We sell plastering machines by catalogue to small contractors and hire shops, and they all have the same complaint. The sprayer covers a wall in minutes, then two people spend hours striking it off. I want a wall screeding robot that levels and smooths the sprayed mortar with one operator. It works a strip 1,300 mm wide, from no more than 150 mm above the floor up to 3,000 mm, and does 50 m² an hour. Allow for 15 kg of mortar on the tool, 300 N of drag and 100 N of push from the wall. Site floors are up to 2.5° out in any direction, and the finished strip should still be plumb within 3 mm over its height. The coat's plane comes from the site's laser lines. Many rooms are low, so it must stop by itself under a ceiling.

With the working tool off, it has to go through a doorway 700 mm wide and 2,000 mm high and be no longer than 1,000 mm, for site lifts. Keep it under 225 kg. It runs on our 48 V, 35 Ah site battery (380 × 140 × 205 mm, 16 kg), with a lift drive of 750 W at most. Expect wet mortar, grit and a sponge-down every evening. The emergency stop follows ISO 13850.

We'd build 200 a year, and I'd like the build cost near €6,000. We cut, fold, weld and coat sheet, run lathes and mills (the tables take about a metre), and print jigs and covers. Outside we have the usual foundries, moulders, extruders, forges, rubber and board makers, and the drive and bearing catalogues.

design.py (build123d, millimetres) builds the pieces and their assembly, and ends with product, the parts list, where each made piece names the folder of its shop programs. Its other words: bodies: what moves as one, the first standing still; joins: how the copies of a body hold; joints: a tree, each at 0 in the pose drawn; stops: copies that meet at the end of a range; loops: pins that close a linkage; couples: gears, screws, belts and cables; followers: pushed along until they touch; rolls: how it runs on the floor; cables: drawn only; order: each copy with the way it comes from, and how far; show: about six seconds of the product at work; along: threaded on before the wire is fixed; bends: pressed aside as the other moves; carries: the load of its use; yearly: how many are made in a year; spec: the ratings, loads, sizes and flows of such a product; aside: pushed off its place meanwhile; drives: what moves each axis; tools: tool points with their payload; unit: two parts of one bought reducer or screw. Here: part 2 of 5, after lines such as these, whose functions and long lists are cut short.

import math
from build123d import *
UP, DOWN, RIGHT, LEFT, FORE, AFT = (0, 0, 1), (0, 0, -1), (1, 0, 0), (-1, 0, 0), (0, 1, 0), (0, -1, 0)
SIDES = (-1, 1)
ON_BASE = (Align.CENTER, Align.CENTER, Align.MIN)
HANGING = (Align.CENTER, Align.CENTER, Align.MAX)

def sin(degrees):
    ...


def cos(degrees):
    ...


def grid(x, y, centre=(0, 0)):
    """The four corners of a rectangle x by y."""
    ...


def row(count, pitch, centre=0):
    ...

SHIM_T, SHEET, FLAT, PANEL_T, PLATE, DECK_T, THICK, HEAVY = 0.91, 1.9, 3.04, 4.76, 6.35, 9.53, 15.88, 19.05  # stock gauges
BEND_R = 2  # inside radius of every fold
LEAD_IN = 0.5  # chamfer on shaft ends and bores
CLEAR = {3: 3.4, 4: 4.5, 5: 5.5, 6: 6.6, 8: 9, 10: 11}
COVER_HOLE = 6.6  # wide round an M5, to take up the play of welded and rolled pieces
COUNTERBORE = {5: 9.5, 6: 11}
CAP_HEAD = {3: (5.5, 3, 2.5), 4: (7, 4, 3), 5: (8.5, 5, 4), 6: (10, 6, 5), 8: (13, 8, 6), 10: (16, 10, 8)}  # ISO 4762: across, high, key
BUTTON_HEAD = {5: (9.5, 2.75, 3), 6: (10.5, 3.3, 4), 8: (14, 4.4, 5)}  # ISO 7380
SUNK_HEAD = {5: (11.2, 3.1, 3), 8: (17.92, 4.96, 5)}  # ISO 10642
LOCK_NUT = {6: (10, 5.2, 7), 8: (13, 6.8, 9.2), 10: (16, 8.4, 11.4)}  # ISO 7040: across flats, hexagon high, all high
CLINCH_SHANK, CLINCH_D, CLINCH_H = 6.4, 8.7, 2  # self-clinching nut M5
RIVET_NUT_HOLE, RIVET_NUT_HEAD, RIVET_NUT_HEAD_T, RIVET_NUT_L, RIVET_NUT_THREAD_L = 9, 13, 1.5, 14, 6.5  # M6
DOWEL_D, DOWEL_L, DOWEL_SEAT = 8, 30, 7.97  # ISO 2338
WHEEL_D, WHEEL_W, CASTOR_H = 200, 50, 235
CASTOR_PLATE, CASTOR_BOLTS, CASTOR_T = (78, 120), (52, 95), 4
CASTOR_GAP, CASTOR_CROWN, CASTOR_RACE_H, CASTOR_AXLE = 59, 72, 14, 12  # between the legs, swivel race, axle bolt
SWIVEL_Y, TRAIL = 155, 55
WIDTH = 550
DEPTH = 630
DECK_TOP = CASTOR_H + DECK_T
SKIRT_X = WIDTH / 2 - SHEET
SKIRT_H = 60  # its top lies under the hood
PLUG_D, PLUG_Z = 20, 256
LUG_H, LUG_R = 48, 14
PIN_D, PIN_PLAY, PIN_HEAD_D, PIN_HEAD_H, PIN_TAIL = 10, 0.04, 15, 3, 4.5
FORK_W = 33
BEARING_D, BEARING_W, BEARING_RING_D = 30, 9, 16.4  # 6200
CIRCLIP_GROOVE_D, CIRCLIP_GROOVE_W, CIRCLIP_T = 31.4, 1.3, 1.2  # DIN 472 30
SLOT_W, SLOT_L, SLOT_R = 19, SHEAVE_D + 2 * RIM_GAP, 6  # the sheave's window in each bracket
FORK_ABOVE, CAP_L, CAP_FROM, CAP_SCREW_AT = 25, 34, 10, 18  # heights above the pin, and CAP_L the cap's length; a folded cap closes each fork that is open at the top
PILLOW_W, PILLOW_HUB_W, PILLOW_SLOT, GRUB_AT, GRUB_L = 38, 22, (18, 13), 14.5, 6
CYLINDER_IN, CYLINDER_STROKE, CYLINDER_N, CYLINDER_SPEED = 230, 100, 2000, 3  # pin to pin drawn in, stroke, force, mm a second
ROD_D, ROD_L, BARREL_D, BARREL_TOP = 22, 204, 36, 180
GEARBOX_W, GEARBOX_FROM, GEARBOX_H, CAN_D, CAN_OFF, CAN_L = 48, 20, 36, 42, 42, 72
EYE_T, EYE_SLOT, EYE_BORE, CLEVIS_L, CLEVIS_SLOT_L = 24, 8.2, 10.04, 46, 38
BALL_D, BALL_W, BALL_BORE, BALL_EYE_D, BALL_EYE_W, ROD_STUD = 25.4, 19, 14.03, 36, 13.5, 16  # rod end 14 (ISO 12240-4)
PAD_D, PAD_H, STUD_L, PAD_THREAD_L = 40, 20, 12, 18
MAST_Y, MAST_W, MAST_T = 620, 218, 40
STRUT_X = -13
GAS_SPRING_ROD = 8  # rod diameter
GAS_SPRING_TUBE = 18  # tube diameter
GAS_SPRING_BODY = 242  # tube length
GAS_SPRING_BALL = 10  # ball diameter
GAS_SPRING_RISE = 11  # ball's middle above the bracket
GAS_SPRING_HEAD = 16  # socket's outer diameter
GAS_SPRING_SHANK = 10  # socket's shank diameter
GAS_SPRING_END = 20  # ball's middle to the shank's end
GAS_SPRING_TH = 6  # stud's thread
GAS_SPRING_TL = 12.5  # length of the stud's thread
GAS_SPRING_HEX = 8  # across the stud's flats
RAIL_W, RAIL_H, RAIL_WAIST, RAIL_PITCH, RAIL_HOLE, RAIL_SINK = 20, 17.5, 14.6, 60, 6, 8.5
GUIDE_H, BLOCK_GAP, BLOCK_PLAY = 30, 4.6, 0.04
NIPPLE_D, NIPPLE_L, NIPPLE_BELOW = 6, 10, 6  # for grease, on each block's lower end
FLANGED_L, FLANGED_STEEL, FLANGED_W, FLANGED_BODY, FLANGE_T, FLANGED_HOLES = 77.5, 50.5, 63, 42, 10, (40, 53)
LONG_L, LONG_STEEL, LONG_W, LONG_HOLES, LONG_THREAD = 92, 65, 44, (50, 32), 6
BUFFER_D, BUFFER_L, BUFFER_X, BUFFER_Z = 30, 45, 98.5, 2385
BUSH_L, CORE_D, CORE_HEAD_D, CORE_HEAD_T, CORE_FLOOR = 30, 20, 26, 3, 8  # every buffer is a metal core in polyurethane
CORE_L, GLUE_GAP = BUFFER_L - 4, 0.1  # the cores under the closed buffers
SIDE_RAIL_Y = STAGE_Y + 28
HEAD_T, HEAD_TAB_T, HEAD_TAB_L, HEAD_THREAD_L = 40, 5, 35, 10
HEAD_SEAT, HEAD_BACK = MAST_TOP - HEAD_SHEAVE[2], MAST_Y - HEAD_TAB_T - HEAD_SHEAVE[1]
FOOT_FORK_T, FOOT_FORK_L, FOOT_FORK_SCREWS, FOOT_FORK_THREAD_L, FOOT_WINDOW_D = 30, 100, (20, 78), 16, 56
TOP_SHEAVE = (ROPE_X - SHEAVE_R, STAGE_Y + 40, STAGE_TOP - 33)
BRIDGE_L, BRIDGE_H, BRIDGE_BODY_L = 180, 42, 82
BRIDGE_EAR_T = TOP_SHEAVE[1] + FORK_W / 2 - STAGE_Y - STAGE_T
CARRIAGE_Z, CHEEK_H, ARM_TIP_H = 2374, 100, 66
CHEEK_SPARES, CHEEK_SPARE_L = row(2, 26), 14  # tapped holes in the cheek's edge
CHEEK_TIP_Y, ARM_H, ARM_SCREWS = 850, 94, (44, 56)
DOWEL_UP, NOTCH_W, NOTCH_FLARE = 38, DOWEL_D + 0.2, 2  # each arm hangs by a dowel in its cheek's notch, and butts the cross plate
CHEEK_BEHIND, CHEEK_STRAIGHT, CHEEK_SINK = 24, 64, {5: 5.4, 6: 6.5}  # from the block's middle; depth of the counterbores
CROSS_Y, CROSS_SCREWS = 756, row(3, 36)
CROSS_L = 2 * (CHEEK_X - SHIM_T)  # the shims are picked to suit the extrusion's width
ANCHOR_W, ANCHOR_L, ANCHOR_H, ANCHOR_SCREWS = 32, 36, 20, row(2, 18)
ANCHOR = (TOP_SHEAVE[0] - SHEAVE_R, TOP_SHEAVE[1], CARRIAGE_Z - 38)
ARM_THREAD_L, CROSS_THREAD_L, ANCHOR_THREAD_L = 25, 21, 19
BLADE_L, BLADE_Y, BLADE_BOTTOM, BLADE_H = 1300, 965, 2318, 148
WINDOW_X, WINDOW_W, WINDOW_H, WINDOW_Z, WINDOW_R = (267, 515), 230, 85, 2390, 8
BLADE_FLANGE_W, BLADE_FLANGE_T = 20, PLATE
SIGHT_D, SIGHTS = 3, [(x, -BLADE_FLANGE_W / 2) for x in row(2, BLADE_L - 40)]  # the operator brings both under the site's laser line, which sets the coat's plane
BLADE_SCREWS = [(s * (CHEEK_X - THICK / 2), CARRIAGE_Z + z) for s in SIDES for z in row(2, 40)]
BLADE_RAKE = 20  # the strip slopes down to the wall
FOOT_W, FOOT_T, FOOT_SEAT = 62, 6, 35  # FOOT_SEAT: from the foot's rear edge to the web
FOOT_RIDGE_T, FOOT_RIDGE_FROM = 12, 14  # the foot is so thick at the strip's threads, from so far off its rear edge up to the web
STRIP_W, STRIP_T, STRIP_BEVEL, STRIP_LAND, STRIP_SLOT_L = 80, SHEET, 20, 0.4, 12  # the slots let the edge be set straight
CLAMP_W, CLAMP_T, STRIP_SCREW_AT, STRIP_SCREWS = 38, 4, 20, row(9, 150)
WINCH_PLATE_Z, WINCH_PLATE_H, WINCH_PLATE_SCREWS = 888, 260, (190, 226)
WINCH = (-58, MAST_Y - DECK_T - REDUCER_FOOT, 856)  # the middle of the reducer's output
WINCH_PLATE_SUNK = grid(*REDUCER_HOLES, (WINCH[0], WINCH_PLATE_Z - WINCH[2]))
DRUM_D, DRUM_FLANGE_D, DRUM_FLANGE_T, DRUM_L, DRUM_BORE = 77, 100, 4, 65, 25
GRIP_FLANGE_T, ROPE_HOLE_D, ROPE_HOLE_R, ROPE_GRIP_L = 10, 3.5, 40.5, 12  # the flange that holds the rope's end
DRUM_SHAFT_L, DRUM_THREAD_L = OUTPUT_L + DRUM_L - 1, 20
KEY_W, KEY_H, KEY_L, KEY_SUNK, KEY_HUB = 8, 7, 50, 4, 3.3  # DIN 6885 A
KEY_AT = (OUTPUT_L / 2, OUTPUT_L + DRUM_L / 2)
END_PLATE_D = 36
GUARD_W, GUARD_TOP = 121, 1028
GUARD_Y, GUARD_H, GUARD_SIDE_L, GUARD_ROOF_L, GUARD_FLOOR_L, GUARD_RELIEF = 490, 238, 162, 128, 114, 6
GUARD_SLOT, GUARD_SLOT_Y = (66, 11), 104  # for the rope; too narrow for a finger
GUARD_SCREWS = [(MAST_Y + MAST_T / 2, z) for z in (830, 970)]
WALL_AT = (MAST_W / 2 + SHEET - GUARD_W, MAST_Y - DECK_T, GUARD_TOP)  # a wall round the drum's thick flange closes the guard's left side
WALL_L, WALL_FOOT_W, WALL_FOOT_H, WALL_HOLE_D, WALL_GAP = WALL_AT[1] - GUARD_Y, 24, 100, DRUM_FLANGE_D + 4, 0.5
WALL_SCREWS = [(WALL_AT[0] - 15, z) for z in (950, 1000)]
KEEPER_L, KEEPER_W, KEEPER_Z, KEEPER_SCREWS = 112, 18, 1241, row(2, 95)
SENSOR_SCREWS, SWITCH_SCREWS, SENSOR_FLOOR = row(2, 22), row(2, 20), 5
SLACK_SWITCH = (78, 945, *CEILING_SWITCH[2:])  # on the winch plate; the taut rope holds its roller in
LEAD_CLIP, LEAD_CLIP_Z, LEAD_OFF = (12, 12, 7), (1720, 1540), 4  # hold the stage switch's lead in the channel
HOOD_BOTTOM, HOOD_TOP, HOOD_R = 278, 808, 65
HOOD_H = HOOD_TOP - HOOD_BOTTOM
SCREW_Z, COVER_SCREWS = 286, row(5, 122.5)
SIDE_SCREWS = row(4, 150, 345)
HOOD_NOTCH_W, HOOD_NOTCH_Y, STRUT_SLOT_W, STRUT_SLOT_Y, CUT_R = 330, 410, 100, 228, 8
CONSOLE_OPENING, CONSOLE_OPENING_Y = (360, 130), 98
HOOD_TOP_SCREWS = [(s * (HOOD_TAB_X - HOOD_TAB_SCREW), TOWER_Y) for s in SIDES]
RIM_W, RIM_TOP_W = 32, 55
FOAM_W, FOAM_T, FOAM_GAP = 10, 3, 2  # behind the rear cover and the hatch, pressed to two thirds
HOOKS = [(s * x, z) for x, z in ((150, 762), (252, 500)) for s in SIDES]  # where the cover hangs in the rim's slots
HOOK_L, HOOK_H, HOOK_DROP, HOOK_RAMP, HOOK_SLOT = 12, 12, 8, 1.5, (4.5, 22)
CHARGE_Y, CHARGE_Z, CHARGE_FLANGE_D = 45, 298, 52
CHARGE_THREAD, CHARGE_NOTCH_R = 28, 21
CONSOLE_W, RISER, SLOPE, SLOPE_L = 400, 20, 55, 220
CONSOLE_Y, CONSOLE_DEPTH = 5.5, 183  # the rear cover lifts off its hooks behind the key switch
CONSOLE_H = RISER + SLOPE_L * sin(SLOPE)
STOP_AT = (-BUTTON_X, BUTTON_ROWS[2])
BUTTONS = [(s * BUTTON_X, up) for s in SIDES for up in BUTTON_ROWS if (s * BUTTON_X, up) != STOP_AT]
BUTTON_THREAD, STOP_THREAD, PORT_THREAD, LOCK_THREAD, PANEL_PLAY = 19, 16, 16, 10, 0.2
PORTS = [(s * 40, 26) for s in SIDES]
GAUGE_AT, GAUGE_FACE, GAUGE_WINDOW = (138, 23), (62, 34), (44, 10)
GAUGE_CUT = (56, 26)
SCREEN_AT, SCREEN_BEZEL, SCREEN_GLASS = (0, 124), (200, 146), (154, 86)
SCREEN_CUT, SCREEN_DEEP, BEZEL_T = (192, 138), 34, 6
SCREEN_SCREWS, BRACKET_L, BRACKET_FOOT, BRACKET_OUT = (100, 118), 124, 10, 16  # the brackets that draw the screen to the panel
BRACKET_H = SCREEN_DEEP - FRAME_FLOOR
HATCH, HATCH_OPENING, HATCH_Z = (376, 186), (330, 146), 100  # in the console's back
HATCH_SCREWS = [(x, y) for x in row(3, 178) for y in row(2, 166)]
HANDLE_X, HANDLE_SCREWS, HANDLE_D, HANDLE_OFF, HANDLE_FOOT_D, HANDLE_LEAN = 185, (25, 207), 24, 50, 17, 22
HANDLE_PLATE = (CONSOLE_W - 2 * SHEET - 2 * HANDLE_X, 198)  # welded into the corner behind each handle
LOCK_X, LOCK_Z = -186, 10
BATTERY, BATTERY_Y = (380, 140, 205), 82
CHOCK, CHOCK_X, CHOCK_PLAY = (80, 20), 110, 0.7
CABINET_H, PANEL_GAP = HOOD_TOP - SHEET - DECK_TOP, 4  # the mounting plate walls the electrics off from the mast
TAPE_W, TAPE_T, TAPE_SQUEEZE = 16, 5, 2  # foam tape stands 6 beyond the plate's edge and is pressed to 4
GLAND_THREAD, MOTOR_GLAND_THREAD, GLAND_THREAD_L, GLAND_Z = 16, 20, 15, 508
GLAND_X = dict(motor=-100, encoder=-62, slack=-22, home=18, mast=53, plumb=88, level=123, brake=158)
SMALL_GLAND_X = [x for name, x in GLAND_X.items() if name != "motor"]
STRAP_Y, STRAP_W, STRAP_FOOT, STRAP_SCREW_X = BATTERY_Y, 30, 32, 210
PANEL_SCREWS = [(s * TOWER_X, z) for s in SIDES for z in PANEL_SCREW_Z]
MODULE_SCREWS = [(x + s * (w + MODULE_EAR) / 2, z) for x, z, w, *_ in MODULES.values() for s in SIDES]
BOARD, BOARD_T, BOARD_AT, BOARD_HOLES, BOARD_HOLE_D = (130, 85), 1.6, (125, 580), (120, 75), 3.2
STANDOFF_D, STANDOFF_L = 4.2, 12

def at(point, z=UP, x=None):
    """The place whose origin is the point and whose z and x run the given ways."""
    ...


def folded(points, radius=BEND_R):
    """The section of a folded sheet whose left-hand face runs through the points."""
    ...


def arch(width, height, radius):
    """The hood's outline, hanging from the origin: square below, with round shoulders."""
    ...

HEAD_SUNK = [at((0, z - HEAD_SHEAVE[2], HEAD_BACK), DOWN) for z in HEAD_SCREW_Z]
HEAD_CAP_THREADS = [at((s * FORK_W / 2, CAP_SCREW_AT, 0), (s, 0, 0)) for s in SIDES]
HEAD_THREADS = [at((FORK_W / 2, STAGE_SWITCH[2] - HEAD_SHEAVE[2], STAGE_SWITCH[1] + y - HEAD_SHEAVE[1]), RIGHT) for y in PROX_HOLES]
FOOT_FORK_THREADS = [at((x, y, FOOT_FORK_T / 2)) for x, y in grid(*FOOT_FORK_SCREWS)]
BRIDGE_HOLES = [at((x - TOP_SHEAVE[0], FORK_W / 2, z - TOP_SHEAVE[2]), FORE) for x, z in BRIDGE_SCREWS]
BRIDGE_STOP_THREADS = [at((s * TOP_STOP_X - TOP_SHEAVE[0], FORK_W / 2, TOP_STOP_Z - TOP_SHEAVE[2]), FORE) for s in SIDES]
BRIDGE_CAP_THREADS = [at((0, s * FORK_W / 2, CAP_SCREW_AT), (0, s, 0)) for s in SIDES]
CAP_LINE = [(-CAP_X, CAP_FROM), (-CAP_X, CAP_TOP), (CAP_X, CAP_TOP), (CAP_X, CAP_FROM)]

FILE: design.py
def make_head_bracket():
    """The pin lies on x, the fork opens toward +y, and the tab hangs at -y, on the face at -z."""
    with BuildPart() as bracket:
        with BuildSketch(Plane.XY.offset(HEAD_BACK)):
            with Locations((0, FORK_ABOVE)):
                Rectangle(FORK_W, FORK_ABOVE - HEAD_SEAT + HEAD_TAB_L, align=(Align.CENTER, Align.MAX))
            with Locations((0, -SLOT_L / 2)):
                RectangleRounded(SLOT_W, 2 * SLOT_L, SLOT_R, align=(Align.CENTER, Align.MIN), mode=Mode.SUBTRACT)
        extrude(amount=HEAD_T)
        with Locations((0, HEAD_SEAT, HEAD_BACK + HEAD_TAB_T)):
            Box(2 * FORK_W, 2 * HEAD_TAB_L, HEAD_T, align=(Align.CENTER, Align.MAX, Align.MIN), mode=Mode.SUBTRACT)
        with Locations(*HEAD_SUNK):
            CounterSinkHole(CLEAR[5] / 2, SUNK_HEAD[5][0] / 2, counter_sink_angle=90)
        with Locations(at((FORK_W / 2, 0, 0), RIGHT)):
            CounterSinkHole(PIN_D / 2, PIN_D / 2 + LEAD_IN, counter_sink_angle=90)
        with Locations(*HEAD_THREADS):
            Hole(3 / 2, HEAD_THREAD_L)
        with Locations(*HEAD_CAP_THREADS):
            Hole(4 / 2, FORK_W / 2)
    return bracket.part


def make_sheave_cap():
    """It straddles a fork whose pin lies on x."""
    with BuildPart() as cap:
        extrude(folded(CAP_LINE), CAP_L / 2, both=True)
        with Locations(*HEAD_CAP_THREADS):
            Hole(CLEAR[4] / 2, 2 * SHEET)
    return cap.part


def make_foot_fork():
    with BuildPart() as fork:
        with BuildSketch():
            RectangleRounded(FORK_W, FOOT_FORK_L, 2)
            RectangleRounded(SLOT_W, SLOT_L, SLOT_R, mode=Mode.SUBTRACT)
        extrude(amount=FOOT_FORK_T / 2, both=True)
        with Locations(*FOOT_FORK_THREADS):
            Hole(5 / 2, FOOT_FORK_THREAD_L)
        with Locations(at((FORK_W / 2, 0, 0), RIGHT)):
            CounterSinkHole(PIN_D / 2, PIN_D / 2 + LEAD_IN, counter_sink_angle=90)
    return fork.part


def make_bridge():
    """Spans the moving stage's channel and carries the top sheave, whose pin lies on y."""
    with BuildPart() as bridge:
        with BuildSketch(Plane.XY.offset(FORK_ABOVE)) as plan:
            Rectangle(BRIDGE_BODY_L, FORK_W)
            with Locations((-TOP_SHEAVE[0], FORK_W / 2)):
                Rectangle(BRIDGE_L, BRIDGE_EAR_T, align=(Align.CENTER, Align.MAX))
            fillet([v for v in plan.vertices() if math.isclose(abs(v.X), BRIDGE_BODY_L / 2) and v.Y > 0], 8)
            RectangleRounded(SLOT_L, SLOT_W, SLOT_R, mode=Mode.SUBTRACT)
        extrude(amount=-BRIDGE_H)
        with Locations(at((0, FORK_W / 2, 0), FORE)):
            CounterSinkHole(PIN_D / 2, PIN_D / 2 + LEAD_IN, counter_sink_angle=90)
        with Locations(*BRIDGE_CAP_THREADS):
            Hole(4 / 2, FORK_W / 2)
        with Locations(*BRIDGE_HOLES):
            Hole(CLEAR[5] / 2, FORK_W)
        with Locations(*BRIDGE_STOP_THREADS):
            Hole(6 / 2, FORK_W)
    return bridge.part


def make_rope_keeper():
    with BuildPart() as keeper:
        with BuildSketch():
            RectangleRounded(KEEPER_L, KEEPER_W, 2)
            with Locations(*[(x, 0) for x in KEEPER_SCREWS]):
                Circle(CLEAR[5] / 2, mode=Mode.SUBTRACT)
        extrude(amount=FLAT)
    return keeper.part


# ================================================================ winch
WINCH_PLATE_THREADS = {
    4: [(SLACK_SWITCH[0], WINCH_PLATE_Z - SLACK_SWITCH[1] + z) for z in SWITCH_SCREWS],
    5: [(x, WINCH_PLATE_Z - z) for x, z in WALL_SCREWS],
}


def make_winch_plate():
    """The face at z = 0 carries the reducer; the face at DECK_T lies on the mast."""
    with BuildPart() as plate:
        with BuildSketch():
            RectangleRounded(MAST_W - 2, WINCH_PLATE_H, 4)
            with Locations(*grid(*WINCH_PLATE_SCREWS)):
                Circle(CLEAR[8] / 2, mode=Mode.SUBTRACT)
            for thread, spots in WINCH_PLATE_THREADS.items():
                with Locations(*spots):
                    Circle(thread / 2, mode=Mode.SUBTRACT)
        extrude(amount=DECK_T)
        with Locations(*[(x, y, DECK_T) for x, y in WINCH_PLATE_SUNK]):
            CounterSinkHole(CLEAR[8] / 2, SUNK_HEAD[8][0] / 2, counter_sink_angle=90)
    return plate.part


ROPE_HOLE, ROPE_GRIP = at((-ROPE_HOLE_R, 0, 0), DOWN), at((-DRUM_FLANGE_D / 2, 0, GRIP_FLANGE_T / 2), LEFT)


def make_drum():
    """The face at z = 0 lies on the reducer's output; the rope's end goes into the thick flange, where a set screw in the rim pinches it."""
    with BuildPart() as drum:
        Cylinder(DRUM_D / 2, DRUM_L, align=ON_BASE)
        Cylinder(DRUM_FLANGE_D / 2, GRIP_FLANGE_T, align=ON_BASE)
        with Locations((0, 0, DRUM_L)):
            Cylinder(DRUM_FLANGE_D / 2, DRUM_FLANGE_T, align=HANGING)
        Hole(DRUM_BORE / 2)
        ends = drum.edges().group_by(Axis.Z)
        chamfer(ends[0] + ends[-1], LEAD_IN)
        Box(DRUM_BORE / 2 + KEY_HUB, KEY_W, DRUM_L, align=(Align.MIN, Align.CENTER, Align.MIN), mode=Mode.SUBTRACT)
        with Locations(ROPE_HOLE):
            Hole(ROPE_HOLE_D / 2, GRIP_FLANGE_T)
        with Locations(ROPE_GRIP):
            Hole(5 / 2, ROPE_GRIP_L)
    return drum.part


def make_drum_shaft():
    with BuildPart() as shaft:
        Cylinder(DRUM_BORE / 2, DRUM_SHAFT_L, align=ON_BASE)
        chamfer(shaft.edges().filter_by(GeomType.CIRCLE), LEAD_IN)
        with Locations((0, 0, 0), (0, 0, DRUM_SHAFT_L)):
            Hole(8 / 2, DRUM_THREAD_L)
        with BuildSketch(Plane.YZ.offset(DRUM_BORE / 2 - KEY_SUNK)):
            with Locations(*[(0, z) for z in KEY_AT]):
                SlotOverall(KEY_L, KEY_W, rotation=90)
        extrude(amount=KEY_H, mode=Mode.SUBTRACT)
    return shaft.part


def make_end_plate():
    with BuildPart() as plate:
        Cylinder(END_PLATE_D / 2, PLATE, align=ON_BASE)
        Hole(CLEAR[8] / 2)
    return plate.part


def make_drum_guard():
    """A back, a roof, a floor, and a side that is screwed to the mast; the origin is the outer corner of back, roof and side."""
    with BuildPart() as guard:
        with BuildSketch(Plane.XY.offset(-GUARD_RELIEF)):
            add(folded([(0, GUARD_SIDE_L), (0, 0), (-GUARD_W, 0)]))
        extrude(amount=2 * GUARD_RELIEF - GUARD_H)
        with BuildSketch(Plane.YZ.offset(-GUARD_RELIEF)):
            add(folded([(GUARD_FLOOR_L, -GUARD_H), (0, -GUARD_H), (0, 0), (GUARD_ROOF_L, 0)]))
        extrude(amount=GUARD_RELIEF - GUARD_W)
        with BuildSketch():
            with Locations((-GUARD_W, GUARD_SLOT_Y)):
                SlotOverall(2 * GUARD_SLOT[0], GUARD_SLOT[1])
        extrude(amount=-SHEET, mode=Mode.SUBTRACT)
        with Locations(*[at((0, y - GUARD_Y, z - GUARD_TOP), RIGHT) for y, z in GUARD_SCREWS]):
            Hole(CLEAR[5] / 2, 2 * SHEET)
    return guard.part


WALL_LINE = [(-WALL_FOOT_W, 0), (0, 0), (0, -WALL_L)]


def make_guard_wall():
    """It hangs from the origin, its outer corner on the winch plate; only its upper part has a foot, to clear the reducer."""
    with BuildPart() as wall:
        extrude(folded(WALL_LINE), WALL_FOOT_H, dir=DOWN)
        with BuildSketch(Plane.YZ):
            with Locations((-WALL_L, 0)):
                Rectangle(WALL_L - GUARD_RELIEF, GUARD_H, align=(Align.MIN, Align.MAX))
            with Locations((-WALL_L, -WALL_FOOT_H - GUARD_RELIEF)):
                Rectangle(WALL_L - WALL_GAP, GUARD_H - WALL_FOOT_H - GUARD_RELIEF, align=(Align.MIN, Align.MAX))
            with Locations((WINCH[1] - WALL_AT[1], WINCH[2] - GUARD_TOP)):
                Circle(WALL_HOLE_D / 2, mode=Mode.SUBTRACT)
        extrude(amount=-SHEET)
        with Locations(*[at((x - WALL_AT[0], 0, z - GUARD_TOP), FORE) for x, z in WALL_SCREWS]):
            Hole(CLEAR[5] / 2, 2 * SHEET)
    return wall.part


# ================================================================ carriage and blade
def cheek_outline():
    """About the middle of the rail's block; x runs toward the wall."""
    reach = CHEEK_TIP_Y - SIDE_RAIL_Y
    with BuildSketch() as outline:
        with BuildLine():
            Polyline((-CHEEK_BEHIND, 0), (-CHEEK_BEHIND, CHEEK_H / 2), (CHEEK_STRAIGHT, CHEEK_H / 2), (reach, ARM_H / 2), (reach, 0))
            mirror(about=Plane.XZ)
        make_face()
        fillet(outline.vertices().group_by(Axis.X)[0].filter_by(lambda v: abs(v.Y) > 1), 4)
    return outline.sketch


ARM_ROOT = CROSS_Y + THICK - SIDE_RAIL_Y
ARM_MID = (ARM_ROOT + CHEEK_TIP_Y - SIDE_RAIL_Y) / 2
CROSS_SPOTS = [(CROSS_Y + THICK / 2 - SIDE_RAIL_Y, y) for y in CROSS_SCREWS]
ARM_SPOTS, DOWEL_SPOTS = grid(*ARM_SCREWS, (ARM_MID, 0)), [(ARM_MID, s * DOWEL_UP) for s in SIDES]
CHEEK_SPARE_THREADS = [at((x, s * CHEEK_H / 2, THICK / 2), (0, s, 0)) for s in SIDES for x in CHEEK_SPARES]
CHEEK_HOLES = {5: grid(*LONG_HOLES[::-1]), 6: CROSS_SPOTS + ARM_SPOTS}
ARM_THREADS = [at((BLADE_Y - SIDE_RAIL_Y, z - CARRIAGE_Z, THICK / 2), RIGHT) for x, z in BLADE_SCREWS if x > 0]
CROSS_THREADS = [at((s * CROSS_L / 2, y, THICK / 2), (s, 0, 0)) for s in SIDES for y in CROSS_SCREWS]
CROSS_HOLES = [(ANCHOR[0] + x, ANCHOR[2] - CARRIAGE_Z) for x in ANCHOR_SCREWS]
ANCHOR_THREADS = [at((x, CROSS_Y - ANCHOR[1], 0), FORE) for x in ANCHOR_SCREWS]


def notch_line():
    """Down one flank of the cheek's upper notch and up the other; the dowel lies in its round end."""
    half, end = NOTCH_W / 2, DOWEL_UP + (NOTCH_W - DOWEL_D) / 2
    flank = [(half, end), (half, ARM_H / 2), (half + NOTCH_FLARE, CHEEK_H / 2 + NOTCH_FLARE)]
    with BuildLine() as line:
        Polyline(*[(ARM_MID - x, y) for x, y in reversed(flank)])
        RadiusArc((ARM_MID - half, end), (ARM_MID + half, end), -half)
        Polyline(*[(ARM_MID + x, y) for x, y in flank])
    return line.wire()


def make_cheek():
    """Both edges are alike, so that one piece serves left and right."""
    with BuildPart() as cheek:
        extrude(cheek_outline(), THICK, dir=UP)
        with BuildSketch():
            make_face(notch_line().close().edges())
            mirror(about=Plane.XZ)
        extrude(amount=THICK, dir=UP, mode=Mode.SUBTRACT)
        with Locations(*CHEEK_SPARE_THREADS):
            Hole(5 / 2, CHEEK_SPARE_L)
        for size, spots in CHEEK_HOLES.items():
            with Locations(*[(x, y, THICK) for x, y in spots]):
                CounterBoreHole(CLEAR[size] / 2, COUNTERBORE[size] / 2, CHEEK_SINK[size])
    return cheek.part


def make_cheek_shim():
    with BuildPart() as shim:
        with BuildSketch():
            with Locations(CROSS_SPOTS[1]):
                Rectangle(THICK, CHEEK_H)
            with Locations(*CROSS_SPOTS):
                Circle(CLEAR[6] / 2, mode=Mode.SUBTRACT)
        extrude(amount=SHIM_T)
    return shim.part


def make_blade_arm():
    """It laps the cheek's inner face, and has the same origin."""
    with BuildPart() as arm:
        with BuildSketch():
            with BuildLine():
                Polyline((ARM_ROOT, 0), (ARM_ROOT, ARM_H / 2), (CHEEK_TIP_Y - SIDE_RAIL_Y, ARM_H / 2), (BLADE_Y - SIDE_RAIL_Y, ARM_TIP_H / 2), (BLADE_Y - SIDE_RAIL_Y, 0))
                mirror(about=Plane.XZ)
            make_face()
            with Locations(*ARM_SPOTS):
                Circle(6 / 2, mode=Mode.SUBTRACT)
            with Locations(*DOWEL_SPOTS):
                Circle(DOWEL_SEAT / 2, mode=Mode.SUBTRACT)
        extrude(amount=THICK, dir=UP)
        with Locations(*ARM_THREADS):
            Hole(8 / 2, ARM_THREAD_L)
    return arm.part


def make_cross_plate():
    with BuildPart() as plate:
        Box(CROSS_L, CHEEK_H, THICK, align=ON_BASE)
        with Locations(*CROSS_HOLES):
            Hole(CLEAR[6] / 2)
        with Locations(*CROSS_THREADS):
            Hole(6 / 2, CROSS_THREAD_L)
    return plate.part


def make_rope_anchor():
    with BuildPart() as anchor:
        with Locations((0, CROSS_Y - ANCHOR[1], 0)):
            Box(ANCHOR_W, ANCHOR_L, ANCHOR_H, align=(Align.CENTER, Align.MAX, Align.CENTER))
        fillet(anchor.edges().filter_by(Axis.Z).group_by(Axis.Y)[0], 6)
        Hole(CLEAR[6] / 2)
        with Locations(*ANCHOR_THREADS):
            Hole(6 / 2, ANCHOR_THREAD_L)
    return anchor.part


def make_blade_web():
    # The blade's frame is longer than the mill's table, so web, flange and foot are three pieces, welded
    with BuildPart() as web:
        with BuildSketch():
            Rectangle(BLADE_L, BLADE_H, align=(Align.CENTER, Align.MIN))
            with Locations(*[(s * x, WINDOW_Z - BLADE_BOTTOM) for s in SIDES for x in WINDOW_X]):
                RectangleRounded(WINDOW_W, WINDOW_H, WINDOW_R, mode=Mode.SUBTRACT)
            with Locations(*[(x, z - BLADE_BOTTOM) for x, z in BLADE_SCREWS]):
                Circle(CLEAR[8] / 2, mode=Mode.SUBTRACT)
        extrude(amount=PLATE)
    return web.part


def make_blade_flange():
    with BuildPart() as flange:
        Box(BLADE_L, BLADE_FLANGE_W, BLADE_FLANGE_T, align=(Align.CENTER, Align.MAX, Align.MAX))
        with Locations(*SIGHTS):
            Hole(SIGHT_D / 2, 2 * BLADE_FLANGE_T)
    return flange.part


def blade_foot_section():
    """The strip's seat is y = 0; a step on top stands square under the web, and a ridge behind the web takes the strip's screws."""
    rise = FOOT_RIDGE_T - FOOT_T
    with BuildSketch() as section:
        Polygon((0, 0), (FOOT_W, 0), (FOOT_W, FOOT_T), (FOOT_SEAT + PLATE / cos(BLADE_RAKE), FOOT_T),
                (FOOT_SEAT + PLATE * cos(BLADE_RAKE), FOOT_T + PLATE * sin(BLADE_RAKE)), (FOOT_SEAT, FOOT_T),
                (FOOT_SEAT - rise * sin(BLADE_RAKE) / cos(BLADE_RAKE), FOOT_RIDGE_T), (FOOT_RIDGE_FROM, FOOT_RIDGE_T), (FOOT_RIDGE_FROM - rise, FOOT_T), (0, FOOT_T), align=None)
    return section.sketch


def make_blade_foot():
    with BuildPart() as foot:
        with BuildSketch(Plane.YZ):
            add(blade_foot_section())
        extrude(amount=BLADE_L / 2, both=True)
        with Locations(*[(x, STRIP_SCREW_AT) for x in STRIP_SCREWS]):
            Hole(6 / 2, 2 * FOOT_T)
    return foot.part


def make_blade_strip():
    ground = (STRIP_T - STRIP_LAND) / math.tan(math.radians(STRIP_BEVEL))
    with BuildPart() as strip:
        with BuildSketch(Plane.YZ):
            Polygon((0, 0), (STRIP_W, 0), (STRIP_W, STRIP_LAND), (STRIP_W - ground, STRIP_T), (0, STRIP_T), align=None)
        extrude(amount=BLADE_L / 2, both=True)
        with BuildSketch():
            with Locations(*[(x, STRIP_SCREW_AT) for x in STRIP_SCREWS]):
                SlotOverall(STRIP_SLOT_L, CLEAR[6], rotation=90)
        extrude(amount=STRIP_T, mode=Mode.SUBTRACT)
    return strip.part


def make_clamp_bar():
    with BuildPart() as bar:
        Box(BLADE_L, CLAMP_W, CLAMP_T, align=(Align.CENTER, Align.MIN, Align.MIN))
        with Locations(*[(x, STRIP_SCREW_AT) for x in STRIP_SCREWS]):
            Hole(CLEAR[6] / 2, 2 * CLAMP_T)
    return bar.part


# ================================================================ hood and console
def hood_openings():
    """What is cut from the hood's top: the way up into the console, the strut's slot, the mast's notch and two screw holes."""
    with BuildSketch() as openings:
        with Locations((0, CONSOLE_OPENING_Y)):
            RectangleRounded(*CONSOLE_OPENING, CUT_R)
        with Locations((STRUT_X, STRUT_SLOT_Y)):
            RectangleRounded(STRUT_SLOT_W, DEPTH / 2, CUT_R, align=(Align.CENTER, Align.MIN))
        with Locations((0, HOOD_NOTCH_Y)):
            RectangleRounded(HOOD_NOTCH_W, DEPTH / 2, CUT_R, align=(Align.CENTER, Align.MIN))
        with Locations(*HOOD_TOP_SCREWS):
            Circle(COVER_HOLE / 2)
    return openings.sketch


HOOD_LINE = [(-WIDTH / 2, -HOOD_H), (-WIDTH / 2, 0), (WIDTH / 2, 0), (WIDTH / 2, -HOOD_H)]


def make_hood():
    """One sheet, rolled over both shoulders; its top is z = 0."""
    with BuildPart() as hood:
        with BuildSketch(Plane.XZ.offset(-SHEET)):
            add(folded(HOOD_LINE, HOOD_R - SHEET))
        extrude(amount=DEPTH - SHEET, dir=FORE)
        extrude(hood_openings(), 2 * SHEET, both=True, mode=Mode.SUBTRACT)
        with Locations(*[at((0, y, SCREW_Z - HOOD_TOP), RIGHT) for y in SIDE_SCREWS]):
            Hole(COVER_HOLE / 2, WIDTH)
        with Locations(at((-WIDTH / 2, CHARGE_Y, CHARGE_Z - HOOD_TOP), LEFT)):
            Hole((CHARGE_THREAD + PANEL_PLAY) / 2, 2 * SHEET)
    return hood.part


def hood_border(side, top):
    """A band along the inside of the hood, from skirt to skirt; it hangs from the origin."""
    height = HOOD_TOP - SHEET - CASTOR_H - SKIRT_H
    with BuildSketch() as border:
        add(arch(2 * SKIRT_X, height, HOOD_R - SHEET))
        with Locations((0, -top)):
            add(arch(2 * (SKIRT_X - side), height, HOOD_R - SHEET - side), mode=Mode.SUBTRACT)
    return border.sketch


def make_hood_rim():
    with BuildPart() as rim:
        with BuildSketch():
            add(hood_border(RIM_W, RIM_TOP_W))
            with Locations(*[(x, z - HOOD_TOP + SHEET) for x, z in HOOKS]):
                Rectangle(*HOOK_SLOT, align=(Align.CENTER, Align.MIN), mode=Mode.SUBTRACT)
        extrude(amount=SHEET)
    return rim.part


def make_front_panel():
    """Closes the hood beside the mast and stands on the deck."""
    with BuildPart() as panel:
        with BuildSketch():
            add(arch(2 * SKIRT_X, HOOD_TOP - SHEET - DECK_TOP, HOOD_R - SHEET))
            with Locations((HOOD_NOTCH_W / 2, 0)):
                Rectangle(WIDTH, 3 * HOOD_H, align=(Align.MIN, Align.CENTER), mode=Mode.INTERSECT)
        extrude(amount=SHEET)
    return panel.part


def make_rear_cover():
    with BuildPart() as cover:
        with BuildSketch():
            add(arch(WIDTH, HOOD_H, HOOD_R))
            with Locations(*[(x, SCREW_Z - HOOD_TOP) for x in COVER_SCREWS]):
                Circle(COVER_HOLE / 2, mode=Mode.SUBTRACT)
        extrude(amount=SHEET)
    return cover.part


def make_cover_hook():
    """Welded on edge inside the rear cover. It rests in a slot of the rim, and its finger's ramp draws the cover on to the foam."""
    gap = FOAM_GAP + SHEET
    with BuildPart() as hook:
        with BuildSketch():
            Polygon((0, 0), (gap, 0), (gap, -HOOK_DROP / 4), (gap + HOOK_RAMP, -HOOK_DROP), (HOOK_L, -HOOK_DROP), (HOOK_L, HOOK_H / 2), (HOOK_L / 2, HOOK_H), (0, HOOK_H), align=None)
        extrude(amount=FLAT)
    return hook.part


CONSOLE_LINE = [(0, 0), (0, RISER), (SLOPE_L * cos(SLOPE), CONSOLE_H), (CONSOLE_DEPTH, CONSOLE_H)]
CONSOLE_BACK_LINE = [(-CONSOLE_W / 2, 0), (-CONSOLE_W / 2, CONSOLE_DEPTH), (CONSOLE_W / 2, CONSOLE_DEPTH), (CONSOLE_W / 2, 0)]
BRACKET_LINE = [(BRACKET_OUT, BRACKET_H - SHEET), (BRACKET_OUT, -SHEET), (-BRACKET_FOOT, -SHEET)]
CONSOLE_SLOPE = Plane((0, 0, RISER), RIGHT, (0, -sin(SLOPE), cos(SLOPE)))
HANDLE_FEET = [(s * HANDLE_X, up) for s in SIDES for up in HANDLE_SCREWS]


def console_openings():
    with BuildSketch() as openings:
        with Locations(SCREEN_AT):
            RectangleRounded(*SCREEN_CUT, 1)
        with Locations(GAUGE_AT):
            Rectangle(*GAUGE_CUT)
        for spots, thread in ((BUTTONS, BUTTON_THREAD), ([STOP_AT], STOP_THREAD), (PORTS, PORT_THREAD)):
            with Locations(*spots):
                Circle((thread + PANEL_PLAY) / 2)
        with Locations(*HANDLE_FEET):
            Circle(CLEAR[6] / 2)
    return openings.sketch


def make_console_face():
    """Riser, slope and top in one sheet; the origin is the middle of the riser's foot."""
    with BuildPart() as face:
        with BuildSketch(Plane.YZ):
            add(folded(CONSOLE_LINE))
        extrude(amount=CONSOLE_W / 2, both=True)
        with BuildSketch(CONSOLE_SLOPE):
            add(console_openings())
        extrude(amount=-2 * SHEET, mode=Mode.SUBTRACT)
        with Locations(at((LOCK_X, 0, LOCK_Z), AFT)):
            Hole((LOCK_THREAD + PANEL_PLAY) / 2, 2 * SHEET)
    return face.part

def make_handle_plate():
    with BuildPart() as plate:
        Box(*HANDLE_PLATE, PLATE, align=ON_BASE)
        with Locations(*[(0, y) for y in row(2, HANDLE_SCREWS[1] - HANDLE_SCREWS[0])]):
            Hole(6 / 2)
    return plate.part


def console_cheek():
    """The room under the console's face, seen from the side."""
    with BuildSketch() as cheek:
        with BuildLine():
            FilletPolyline(*CONSOLE_LINE, radius=BEND_R + SHEET)
            Polyline(CONSOLE_LINE[-1], (CONSOLE_DEPTH, 0), (0, 0))
        make_face()
        add(folded(CONSOLE_LINE), mode=Mode.SUBTRACT)
    return cheek.sketch


def hatch_openings():
    with BuildSketch() as openings:
        with Locations((0, HATCH_Z)):
            RectangleRounded(*HATCH_OPENING, CUT_R)
            with Locations(*HATCH_SCREWS):
                Circle(CLINCH_SHANK / 2)
    return openings.sketch


def make_console_back():
    """The back and both cheeks in one sheet."""
    with BuildPart() as back:
        extrude(folded(CONSOLE_BACK_LINE), CONSOLE_H, dir=UP)
        with BuildSketch(Plane.YZ):
            add(console_cheek())
        extrude(amount=CONSOLE_W, both=True, mode=Mode.INTERSECT)
        with BuildSketch(Plane.XZ.offset(-CONSOLE_DEPTH)):
            add(hatch_openings())
        extrude(amount=2 * SHEET, mode=Mode.SUBTRACT)
    return back.part


def hatch_outline():
    with BuildSketch() as outline:
        RectangleRounded(*HATCH, 4)
        with Locations(*HATCH_SCREWS):
            Circle(CLEAR[5] / 2, mode=Mode.SUBTRACT)
    return outline.sketch


def make_console_hatch():
    with BuildPart() as hatch:
        extrude(hatch_outline(), SHEET)
    return hatch.part


def make_hatch_gasket():
    with BuildPart() as gasket:
        with BuildSketch():
            add(hatch_outline())
            RectangleRounded(*HATCH_OPENING, CUT_R, mode=Mode.SUBTRACT)
        extrude(amount=FOAM_T)
    return gasket.part


def make_screen_bracket():
    """Its foot is screwed to the screen's back at z = 0, and its leg bears behind the panel."""
    with BuildPart() as bracket:
        with BuildSketch(Plane.YZ):
            add(folded(BRACKET_LINE))
        extrude(amount=BRACKET_L / 2, both=True)
        with Locations(*[(x, 0) for x in row(2, SCREEN_SCREWS[0])]):
            Hole(CLEAR[4] / 2, 2 * SHEET)
    return bracket.part


# ================================================================ electrics
STRAP_X, STRAP_H = BATTERY[0] / 2 + BEND_R + SHEET, BATTERY[2] + SHEET
STRAP_LINE = [(-STRAP_X - STRAP_FOOT, SHEET), (-STRAP_X, SHEET), (-STRAP_X, STRAP_H), (STRAP_X, STRAP_H), (STRAP_X, SHEET), (STRAP_X + STRAP_FOOT, SHEET)]


def make_battery_strap():
    with BuildPart() as strap:
        with BuildSketch(Plane.XZ):
            add(folded(STRAP_LINE))
        extrude(amount=STRAP_W / 2, both=True)
        with Locations(*[(s * STRAP_SCREW_X, 0) for s in SIDES]):
            Hole(CLEAR[6] / 2, 2 * SHEET)
    return strap.part


def make_battery_chock():
    with BuildPart() as chock:
        with BuildSketch() as outline:
            Rectangle(*CHOCK, align=(Align.CENTER, Align.MIN))
            fillet(outline.vertices().group_by(Axis.Y)[-1], 5)
        extrude(amount=PLATE)
    return chock.part


def cabinet_section(inset):
    """The room between deck, skirts and hood, made smaller all round."""
    with BuildSketch() as section:
        with Locations((0, CABINET_H - inset)):
            add(arch(2 * (SKIRT_X - inset), CABINET_H - 2 * inset, HOOD_R - SHEET - inset))
        with Locations(*[(s * WIDTH / 2, 0) for s in SIDES]):
            Rectangle(2 * (SHEET + FLAT + inset), 2 * (SKIRT_H - DECK_T + inset), mode=Mode.SUBTRACT)
    return section.sketch


def make_mounting_plate():
    """It follows the hood, carries the electrics on one face and gives their heat to the air on the other; the origin is on the deck."""
    with BuildPart() as plate:
        with BuildSketch():
            add(cabinet_section(PANEL_GAP))
            for spots, size in ((PANEL_SCREWS, CLEAR[6]), (MODULE_SCREWS, 4), (grid(*BOARD_HOLES, BOARD_AT), STANDOFF_D),
                                ([(x, GLAND_Z) for x in SMALL_GLAND_X], GLAND_THREAD + PANEL_PLAY), ([(GLAND_X["motor"], GLAND_Z)], MOTOR_GLAND_THREAD + PANEL_PLAY)):
                with Locations(*[(x, z - DECK_TOP) for x, z in spots]):
                    Circle(size / 2, mode=Mode.SUBTRACT)
        extrude(amount=PANEL_T)
    return plate.part


def make_relay_board():
    """A run relay and a reversing relay for each cylinder, and a relay by which the servo drive opens the motor's brake."""
    with BuildPart() as board:
        with BuildSketch():
            Rectangle(*BOARD)
            with Locations(*grid(*BOARD_HOLES)):
                Circle(BOARD_HOLE_D / 2, mode=Mode.SUBTRACT)
        extrude(amount=BOARD_T)
    return board.part


# ================================================================ bought: fasteners
def key_socket(key, top, deep):
    with BuildPart() as socket:
        with BuildSketch(Plane.XY.offset(top)):
            RegularPolygon(key / 2, 6, major_radius=False)
        extrude(amount=-deep)
    return socket.part


def make_cap_screw(d, length):
    across, high, key = CAP_HEAD[d]
    with BuildPart() as screw:
        Cylinder(across / 2, high, align=ON_BASE)
        Cylinder(d / 2, length, align=HANGING)
        add(key_socket(key, high, 0.55 * high), mode=Mode.SUBTRACT)
    return screw.part


def make_button_screw(d, length):
    across, high, key = BUTTON_HEAD[d]
    with BuildPart() as screw:
        with BuildSketch(Plane.XZ):
            with BuildLine():
                Polyline((0.4 * d, high), (0, high), (0, -length), (d / 2, -length), (d / 2, 0), (across / 2, 0), (across / 2, 0.15 * high))
                RadiusArc((across / 2, 0.15 * high), (0.4 * d, high), -0.6 * across)
            make_face()
        revolve(axis=Axis.Z)
        add(key_socket(key, high, 0.6 * high), mode=Mode.SUBTRACT)
    return screw.part


def make_sunk_screw(d, length):
    across, high, key = SUNK_HEAD[d]
    with BuildPart() as screw:
        Cone(d / 2, across / 2, high, align=HANGING)
        Cylinder(d / 2, length, align=HANGING)
        add(key_socket(key, 0, 0.6 * high), mode=Mode.SUBTRACT)
    return screw.part


def make_set_screw(d, length):
    with BuildPart() as screw:
        Cylinder(d / 2, length, align=HANGING)
        chamfer(screw.edges().group_by(Axis.Z)[0], 0.1 * d)
        add(key_socket(d / 2, 0, d / 2), mode=Mode.SUBTRACT)
    return screw.part


def make_castor_bolt():  # ISO 4017 M8 x 12
    with BuildPart() as bolt:
        with BuildSketch():
            RegularPolygon(13 / 2, 6, major_radius=False)
        extrude(amount=5.3)
        Cylinder(8 / 2, 12, align=HANGING)
    return bolt.part


def make_nut(thread, across_flats, high):
    with BuildPart() as nut:
        with BuildSketch():
            RegularPolygon(across_flats / 2, 6, major_radius=False)
            Circle(thread / 2, mode=Mode.SUBTRACT)
        extrude(amount=high)
    return nut.part


def make_lock_nut(d):
    across, hexagon, high = LOCK_NUT[d]
    with BuildPart() as nut:
        add(make_nut(d, across, hexagon))
        Cylinder(0.47 * across, high, align=ON_BASE)
        Hole(d / 2)
    return nut.part


def make_dowel():
    with BuildPart() as dowel:
        Cylinder(DOWEL_D / 2, DOWEL_L, align=ON_BASE)
        chamfer(dowel.edges().filter_by(GeomType.CIRCLE), 0.1 * DOWEL_D)
    return dowel.part


def make_rivet_nut():
    """Drawn before its neck is folded behind the wall; the head bears at z = 0."""
    with BuildPart() as nut:
        Cylinder(RIVET_NUT_HEAD / 2, RIVET_NUT_HEAD_T, align=ON_BASE)
        Cylinder(RIVET_NUT_HOLE / 2, RIVET_NUT_L, align=HANGING)
        Hole(6 / 2)
        Hole(7.2 / 2, RIVET_NUT_L - RIVET_NUT_THREAD_L)
    return nut.part


def make_ring(outside, bore, high):
    """A washer, spacer, sleeve, standoff or bearing ring, standing on z = 0."""
    with BuildPart() as ring:
        Cylinder(outside / 2, high, align=ON_BASE)
        Hole(bore / 2)
    return ring.part


def make_clinch_nut():
    with BuildPart() as nut:
        Cylinder(CLINCH_D / 2, CLINCH_H, align=ON_BASE)
        Cylinder(CLINCH_SHANK / 2, 0.9, align=HANGING)
        Hole(5 / 2)
    return nut.part


def make_e_clip(groove, across, thickness):
    with BuildPart() as clip:
        with BuildSketch():
            Circle(across / 2)
            Circle(groove / 2, mode=Mode.SUBTRACT)
            Rectangle(across, 0.85 * groove, align=(Align.MIN, Align.CENTER), mode=Mode.SUBTRACT)
        extrude(amount=thickness)
    return clip.part


def make_circlip():
    with BuildPart() as clip:
        with BuildSketch():
            Circle(CIRCLIP_GROOVE_D / 2)
            with Locations((0.5, 0)):
                Circle(CIRCLIP_GROOVE_D / 2 - 2.5, mode=Mode.SUBTRACT)
            Rectangle(BEARING_D, 8, align=(Align.MIN, Align.CENTER), mode=Mode.SUBTRACT)
        extrude(amount=CIRCLIP_T)
    return clip.part


def make_key():
    with BuildPart() as key:
        with BuildSketch():
            SlotOverall(KEY_L, KEY_W)
        extrude(amount=KEY_H)
    return key.part


def make_lead_clip():
    """The lead runs along y."""
    with BuildPart() as clip:
        Box(*LEAD_CLIP, align=ON_BASE)
        with Locations(at((0, 0, LEAD_OFF), FORE)):
            Hole(3.2 / 2)
    return clip.part


def make_plate_seal():
    with BuildPart() as tape:
        with BuildSketch():
            add(cabinet_section(-TAPE_SQUEEZE))
            add(cabinet_section(TAPE_W - TAPE_SQUEEZE), mode=Mode.SUBTRACT)
        extrude(amount=TAPE_T)
    return tape.part


def make_cover_seal():
    with BuildPart() as tape:
        extrude(hood_border(FOAM_W, FOAM_W), FOAM_T)
    return tape.part


def make_hole_plug():
    with BuildPart() as plug:
        Cylinder(PLUG_D / 2 + 2, 2, align=ON_BASE)
        fillet(plug.edges().group_by(Axis.Z)[-1], 1.5)
        Cylinder(PLUG_D / 2 - 0.05, FLAT, align=HANGING)
        with Locations((0, 0, -FLAT)):
            Cone(PLUG_D / 2 - 0.6, PLUG_D / 2 + 0.4, 4, align=HANGING)
        Cylinder(PLUG_D / 2 - 1.2, 10, align=HANGING, mode=Mode.SUBTRACT)
        with PolarLocations(0, 3, angular_range=180):  # slits, so that the barbs spring
            Box(2 * PLUG_D, 4, 10, align=HANGING, mode=Mode.SUBTRACT)
    return plug.part


def make_brake_pad():
    """Bonded to a plate with a stud."""
    with BuildPart() as pad:
        Cylinder(PAD_D / 2, PAD_H, align=ON_BASE)
        fillet(pad.edges().group_by(Axis.Z)[-1], 3)
        Cylinder(8 / 2, STUD_L, align=HANGING)
    return pad.part


def make_stage_buffer():
    """A ferrule, glued over a core."""
    with BuildPart() as ferrule:
        Cylinder(BUFFER_D / 2, BUFFER_L, align=ON_BASE)
        fillet(ferrule.edges().group_by(Axis.Z)[-1], 3)
        Cylinder((CORE_D + GLUE_GAP) / 2, CORE_L, align=ON_BASE, mode=Mode.SUBTRACT)
    return ferrule.part


def make_carriage_buffer():
    with BuildPart() as bush:
        Cylinder(BUFFER_D / 2, BUSH_L, align=ON_BASE)
        fillet(bush.edges().filter_by(GeomType.CIRCLE), 1)
        Hole(CORE_D / 2)
    return bush.part


# ================================================================ bought: castors; the plate's top is z = 0 and they roll along y
def castor_plate():
    with BuildSketch() as plate:
        RectangleRounded(*CASTOR_PLATE, 10)
        with Locations(*grid(*CASTOR_BOLTS)):
            Circle(CLEAR[8] / 2, mode=Mode.SUBTRACT)
    return plate.sketch


def castor_legs(top, trail):
    """A pressed fork with its axle bolt."""
    axle = (-trail, WHEEL_D / 2 - CASTOR_H)
    with BuildPart() as fork:
        with BuildSketch(Plane.YZ):
            Polygon((-CASTOR_CROWN / 2, top), (-CASTOR_CROWN / 2, top - CASTOR_RACE_H), (axle[0] - 18, axle[1] + 2), (axle[0] + 16, axle[1] - 8), (CASTOR_CROWN / 2, top - CASTOR_RACE_H), (CASTOR_CROWN / 2, top), align=None)
            with Locations(axle):
                Circle(19)
        extrude(amount=CASTOR_GAP / 2 + CASTOR_T, both=True)
        fillet(fork.edges().filter_by(Axis.Y).group_by(Axis.Z)[-1], 2 * CASTOR_T)
        with Locations((0, 0, top - CASTOR_T)):
            Box(CASTOR_GAP, 2 * WHEEL_D, CASTOR_H, align=HANGING, mode=Mode.SUBTRACT)
        with Locations(at((0, *axle), RIGHT)):
            Cylinder(CASTOR_AXLE / 2, CASTOR_GAP)
        for s in SIDES:
            with BuildSketch(Plane(at((s * (CASTOR_GAP / 2 + CASTOR_T), *axle), (s, 0, 0)))):
                RegularPolygon(9, 6, major_radius=False)
            extrude(amount=8)
    return fork.part


def make_swivel_plate():
    with BuildPart() as plate:
        extrude(castor_plate(), -CASTOR_T)
        with Locations((0, 0, -CASTOR_T)):  # upper race, and the king pin riveted under the fork
            Cone(CASTOR_CROWN / 2 - 2, CASTOR_CROWN / 2 - 8, CASTOR_RACE_H / 2, align=HANGING)
            Cylinder(7, CASTOR_RACE_H + CASTOR_T, align=HANGING)
        with Locations((0, 0, -2 * CASTOR_T - CASTOR_RACE_H)):
            Cylinder(11, 4, align=HANGING)
    return plate.part


def make_swivel_fork():
    top = -CASTOR_T - CASTOR_RACE_H
    with BuildPart() as fork:
        add(castor_legs(top, TRAIL))
        with Locations((0, 0, top)):
            Cone(CASTOR_CROWN / 2, CASTOR_CROWN / 2 - 2, CASTOR_RACE_H / 2, align=ON_BASE)
            Hole(7.05, CASTOR_RACE_H)
    return fork.part


def make_fixed_castor():
    with BuildPart() as castor:
        extrude(castor_plate(), -CASTOR_T)
        add(castor_legs(-CASTOR_T, 0))
    return castor.part


def make_wheel():
    with BuildPart() as wheel:
        Cylinder(WHEEL_D / 2, WHEEL_W)
        fillet(wheel.edges().filter_by(GeomType.CIRCLE), 6)
        with Locations((0, 0, -WHEEL_W / 2), (0, 0, WHEEL_W / 2)):
            Cylinder(0.38 * WHEEL_D, 3, mode=Mode.SUBTRACT)
            Cylinder(0.33 * WHEEL_D, 0.6 * WHEEL_W, mode=Mode.SUBTRACT)
        Cylinder(1.5 * CASTOR_AXLE, CASTOR_GAP - 0.4)
        Hole(CASTOR_AXLE / 2 + 0.05)
    return wheel.part


# ================================================================ bought: pillow blocks; the foot is z = 0, the shaft lies on y, the grub screw at -y
def make_pillow_block(size):
    hub, high = size["hub"], size["high"]
    with BuildPart() as housing:
        with BuildSketch():
            RectangleRounded(size["long"], PILLOW_W, 6)
            with Locations(*[(x, 0) for x in row(2, size["bolts"])]):
                SlotOverall(*PILLOW_SLOT, mode=Mode.SUBTRACT)
        extrude(amount=size["foot"])
        with BuildSketch(Plane.XZ):
            with Locations((0, high)):
                Circle(hub)
            Polygon((-1.12 * hub, 0), (1.12 * hub, 0), (hub, high), (-hub, high), align=None)
        extrude(amount=PILLOW_HUB_W / 2, both=True)
        with Locations(Pos(0, 0, high) * Rot(0, 40, 0)):  # grease nipple
            Cylinder(3.5, hub + 3, align=ON_BASE)
            Cylinder(2.2, hub + 7, align=ON_BASE)
        with Locations(*[at((0, s * PILLOW_HUB_W / 2, high), FORE) for s in SIDES]):  # the seals lie a little deep
            Cylinder(size["ring"] / 2 + 6, 6, mode=Mode.SUBTRACT)
        with Locations(at((0, 0, high), FORE)):
            Hole(size["ring"] / 2 + 0.04, PILLOW_W)
    return housing.part


def make_pillow_ring(size):
    with BuildPart() as ring:
        with BuildSketch(Plane.XZ.offset(-size["short"])):
            with Locations((0, size["high"])):
                Circle(size["ring"] / 2)
                Circle(size["bore"] / 2, mode=Mode.SUBTRACT)
        extrude(amount=size["short"] + size["far"])
        with Locations((0, -GRUB_AT, size["high"])):
            Cylinder(6 / 2, size["ring"], align=ON_BASE, mode=Mode.SUBTRACT)
    return ring.part


# ================================================================ bought: rails; the rail's underside is z = 0 and it runs along x
def rail_bar(length, play):
    half, waist = RAIL_W / 2 + play, RAIL_WAIST / 2 + play
    with BuildPart() as bar:
        with BuildSketch(Plane.YZ):
            with BuildLine():
                Polyline((0, 0), (half, 0), (half, 8), (waist, 10), (waist, 12), (half, 14), (half, RAIL_H - 1 + play), (half - 1, RAIL_H + play), (0, RAIL_H + play))
                mirror(about=Plane.YZ)
            make_face()
        extrude(amount=length / 2, both=True)
    return bar.part


def make_rail(length, holes):
    with BuildPart() as rail:
        add(rail_bar(length, 0))
        with Locations(*[(x, 0, RAIL_H) for x in row(holes, RAIL_PITCH)]):
            CounterBoreHole(RAIL_HOLE / 2, COUNTERBORE[5] / 2, RAIL_SINK, RAIL_H)
    return rail.part


def rail_block(length, steel, width):
    with BuildPart() as block:
        with Locations((0, 0, BLOCK_GAP)):
            Box(steel, width, GUIDE_H - BLOCK_GAP, align=ON_BASE)
            Box(length, width - 1, GUIDE_H - BLOCK_GAP - 1, align=ON_BASE)  # end caps with scrapers
        with Locations(at((-length / 2, 0, GUIDE_H - NIPPLE_BELOW), LEFT)):
            Cylinder(NIPPLE_D / 2, NIPPLE_L, align=ON_BASE)
        add(rail_bar(2 * length, BLOCK_PLAY), mode=Mode.SUBTRACT)
    return block.part


def make_flanged_block():
    with BuildPart() as block:
        add(rail_block(FLANGED_L, FLANGED_STEEL, FLANGED_BODY))
        with Locations((0, 0, GUIDE_H)):
            Box(FLANGED_STEEL, FLANGED_W, FLANGE_T, align=HANGING)
            with Locations(*grid(*FLANGED_HOLES)):
                Hole(5.3 / 2, FLANGE_T)
    return block.part


def make_long_block():
    with BuildPart() as block:
        add(rail_block(LONG_L, LONG_STEEL, LONG_W))
        with Locations(*[(x, y, GUIDE_H) for x, y in grid(*LONG_HOLES)]):
            Hole(5 / 2, LONG_THREAD + 1)
    return block.part


# ================================================================ bought: electric cylinders; the foot's pin lies on y at the origin, the rod points to +z
def cylinder_body():
    with BuildPart() as body:
        with BuildSketch(Plane.XY.offset(GEARBOX_FROM)):
            with Locations((-CAN_OFF / 2, 0)):
                SlotCenterToCenter(CAN_OFF, GEARBOX_W)
        extrude(amount=GEARBOX_H)
        fillet(body.edges().group_by(Axis.Z)[0] + body.edges().group_by(Axis.Z)[-1], 2.5)
        with Locations((0, 0, GEARBOX_FROM + GEARBOX_H)):
            Cylinder(BARREL_D / 2, BARREL_TOP - GEARBOX_FROM - GEARBOX_H, align=ON_BASE)
            with Locations((-CAN_OFF, 0)):
                Cylinder(CAN_D / 2, CAN_L, align=ON_BASE)
        with Locations((0, 0, CYLINDER_IN - ROD_L)):
            Cylinder(ROD_D / 2 + 0.05, BARREL_TOP, align=ON_BASE, mode=Mode.SUBTRACT)
    return body.part


def make_cylinder():
    with BuildPart() as cylinder:
        add(cylinder_body())
        with BuildSketch(Plane.XZ):
            Circle(EYE_T / 2)
            Rectangle(EYE_T, GEARBOX_FROM, align=(Align.CENTER, Align.MIN))
            Circle(EYE_BORE / 2, mode=Mode.SUBTRACT)
        extrude(amount=FORK_W / 2, both=True)
        Box(2 * EYE_T, EYE_SLOT, 2 * (LUG_R + 3), mode=Mode.SUBTRACT)
    return cylinder.part


def make_cylinder_rod():
    """Its clevis pin is the origin."""
    with BuildPart() as rod:
        Cylinder(ROD_D / 2, ROD_L, align=HANGING)
        with BuildSketch(Plane.XZ):
            Circle(EYE_T / 2)
            Rectangle(EYE_T, CLEVIS_L, align=(Align.CENTER, Align.MAX))
        extrude(amount=FORK_W / 2, both=True)
        Box(2 * EYE_T, EYE_SLOT, 2 * CLEVIS_SLOT_L, mode=Mode.SUBTRACT)
        with Locations(at((0, 0, 0), FORE)):
            Hole(EYE_BORE / 2, FORK_W)
    return rod.part


def make_plumb_cylinder():
    with BuildPart() as cylinder:
        add(cylinder_body())
        with BuildSketch(Plane.XZ):
            Circle(BALL_EYE_D / 2)
            Rectangle(EYE_T, GEARBOX_FROM, align=(Align.CENTER, Align.MIN))
        extrude(amount=BALL_EYE_W / 2, both=True)
        Sphere(BALL_D / 2 + 0.04, rotation=(90, 0, 0), mode=Mode.SUBTRACT)
    return cylinder.part


def make_plumb_ball():
    with BuildPart() as ball:
        Sphere(BALL_D / 2)
        Cylinder(BALL_D, BALL_W, mode=Mode.INTERSECT)
        Hole(BALL_BORE / 2)
    return ball.part


def make_plumb_rod():
    """Its shoulder is the origin."""
    with BuildPart() as rod:
        Cylinder(ROD_D / 2, ROD_L, align=HANGING)
        Cylinder(ROD_STUD / 2, THICK, align=ON_BASE)
        with Locations(*[(s * ROD_D / 2, 0, -14) for s in SIDES]):  # spanner flats
            Box(3, ROD_D, 14, mode=Mode.SUBTRACT)
    return rod.part


# ================================================================ bought: gas spring; it lies extended along x, and its studs' collars bear at z = 0
def gas_spring_helper(x, way):
    with BuildPart() as socket:  # a ball socket at x, its shank pointing along way
        with Locations((x, 0, GAS_SPRING_RISE - 0.3 * GAS_SPRING_BALL)):
            Cylinder(GAS_SPRING_HEAD / 2, GAS_SPRING_BALL, align=(Align.CENTER, Align.CENTER, Align.MIN))
        fillet(socket.faces().sort_by(Axis.Z)[-1].edges(), 0.15 * GAS_SPRING_BALL)
        with Locations(Location((x + way * 0.4 * GAS_SPRING_HEAD, 0, GAS_SPRING_RISE), (0, 90 * way, 0))):
            Cylinder(GAS_SPRING_SHANK / 2, GAS_SPRING_END - 0.4 * GAS_SPRING_HEAD, align=(Align.CENTER, Align.CENTER, Align.MIN))
        with Locations((x, 0, GAS_SPRING_RISE)):
            Sphere(GAS_SPRING_BALL / 2 + 0.1, mode=Mode.SUBTRACT)
    return socket.part


def make_gas_spring_tube_stud():
    up, down = (Align.CENTER, Align.CENTER, Align.MIN), (Align.CENTER, Align.CENTER, Align.MAX)
    with BuildPart() as stud:
        with BuildSketch():
            RegularPolygon(GAS_SPRING_HEX / 2, 6, major_radius=False)
        extrude(amount=0.35 * GAS_SPRING_RISE)
        Cylinder(0.27 * GAS_SPRING_BALL, GAS_SPRING_RISE, align=up)
        Cylinder(GAS_SPRING_TH / 2, GAS_SPRING_TL, align=down)
        with Locations((0, 0, GAS_SPRING_RISE)):
            Sphere(GAS_SPRING_BALL / 2)
    return stud.part


def make_gas_spring_tube():
    with BuildPart() as tube:
        with Locations(Location((GAS_SPRING_END, 0, GAS_SPRING_RISE), (0, 90, 0))):
            Cylinder(GAS_SPRING_TUBE / 2, GAS_SPRING_BODY, align=(Align.CENTER, Align.CENTER, Align.MIN))
        fillet(tube.faces().sort_by(Axis.X)[0].edges(), 0.2 * GAS_SPRING_TUBE)
        fillet(tube.faces().sort_by(Axis.X)[-1].edges(), 0.1 * GAS_SPRING_TUBE)
        with Locations(Location((GAS_SPRING_END + GAS_SPRING_BODY - 0.6 * GAS_SPRING_TUBE, 0, GAS_SPRING_RISE), (0, 90, 0))):
            Torus(GAS_SPRING_TUBE / 2 + 0.6, 1.2, mode=Mode.SUBTRACT)  # the groove rolled in to hold the rod's guide
        with Locations(Location((GAS_SPRING_END + GAS_SPRING_BODY, 0, GAS_SPRING_RISE), (0, 90, 0))):
            Cylinder(GAS_SPRING_ROD / 2 + 0.1, GAS_SPRING_BODY - 6, align=(Align.CENTER, Align.CENTER, Align.MAX), mode=Mode.SUBTRACT)
        add(gas_spring_helper(0, 1))
    return tube.part
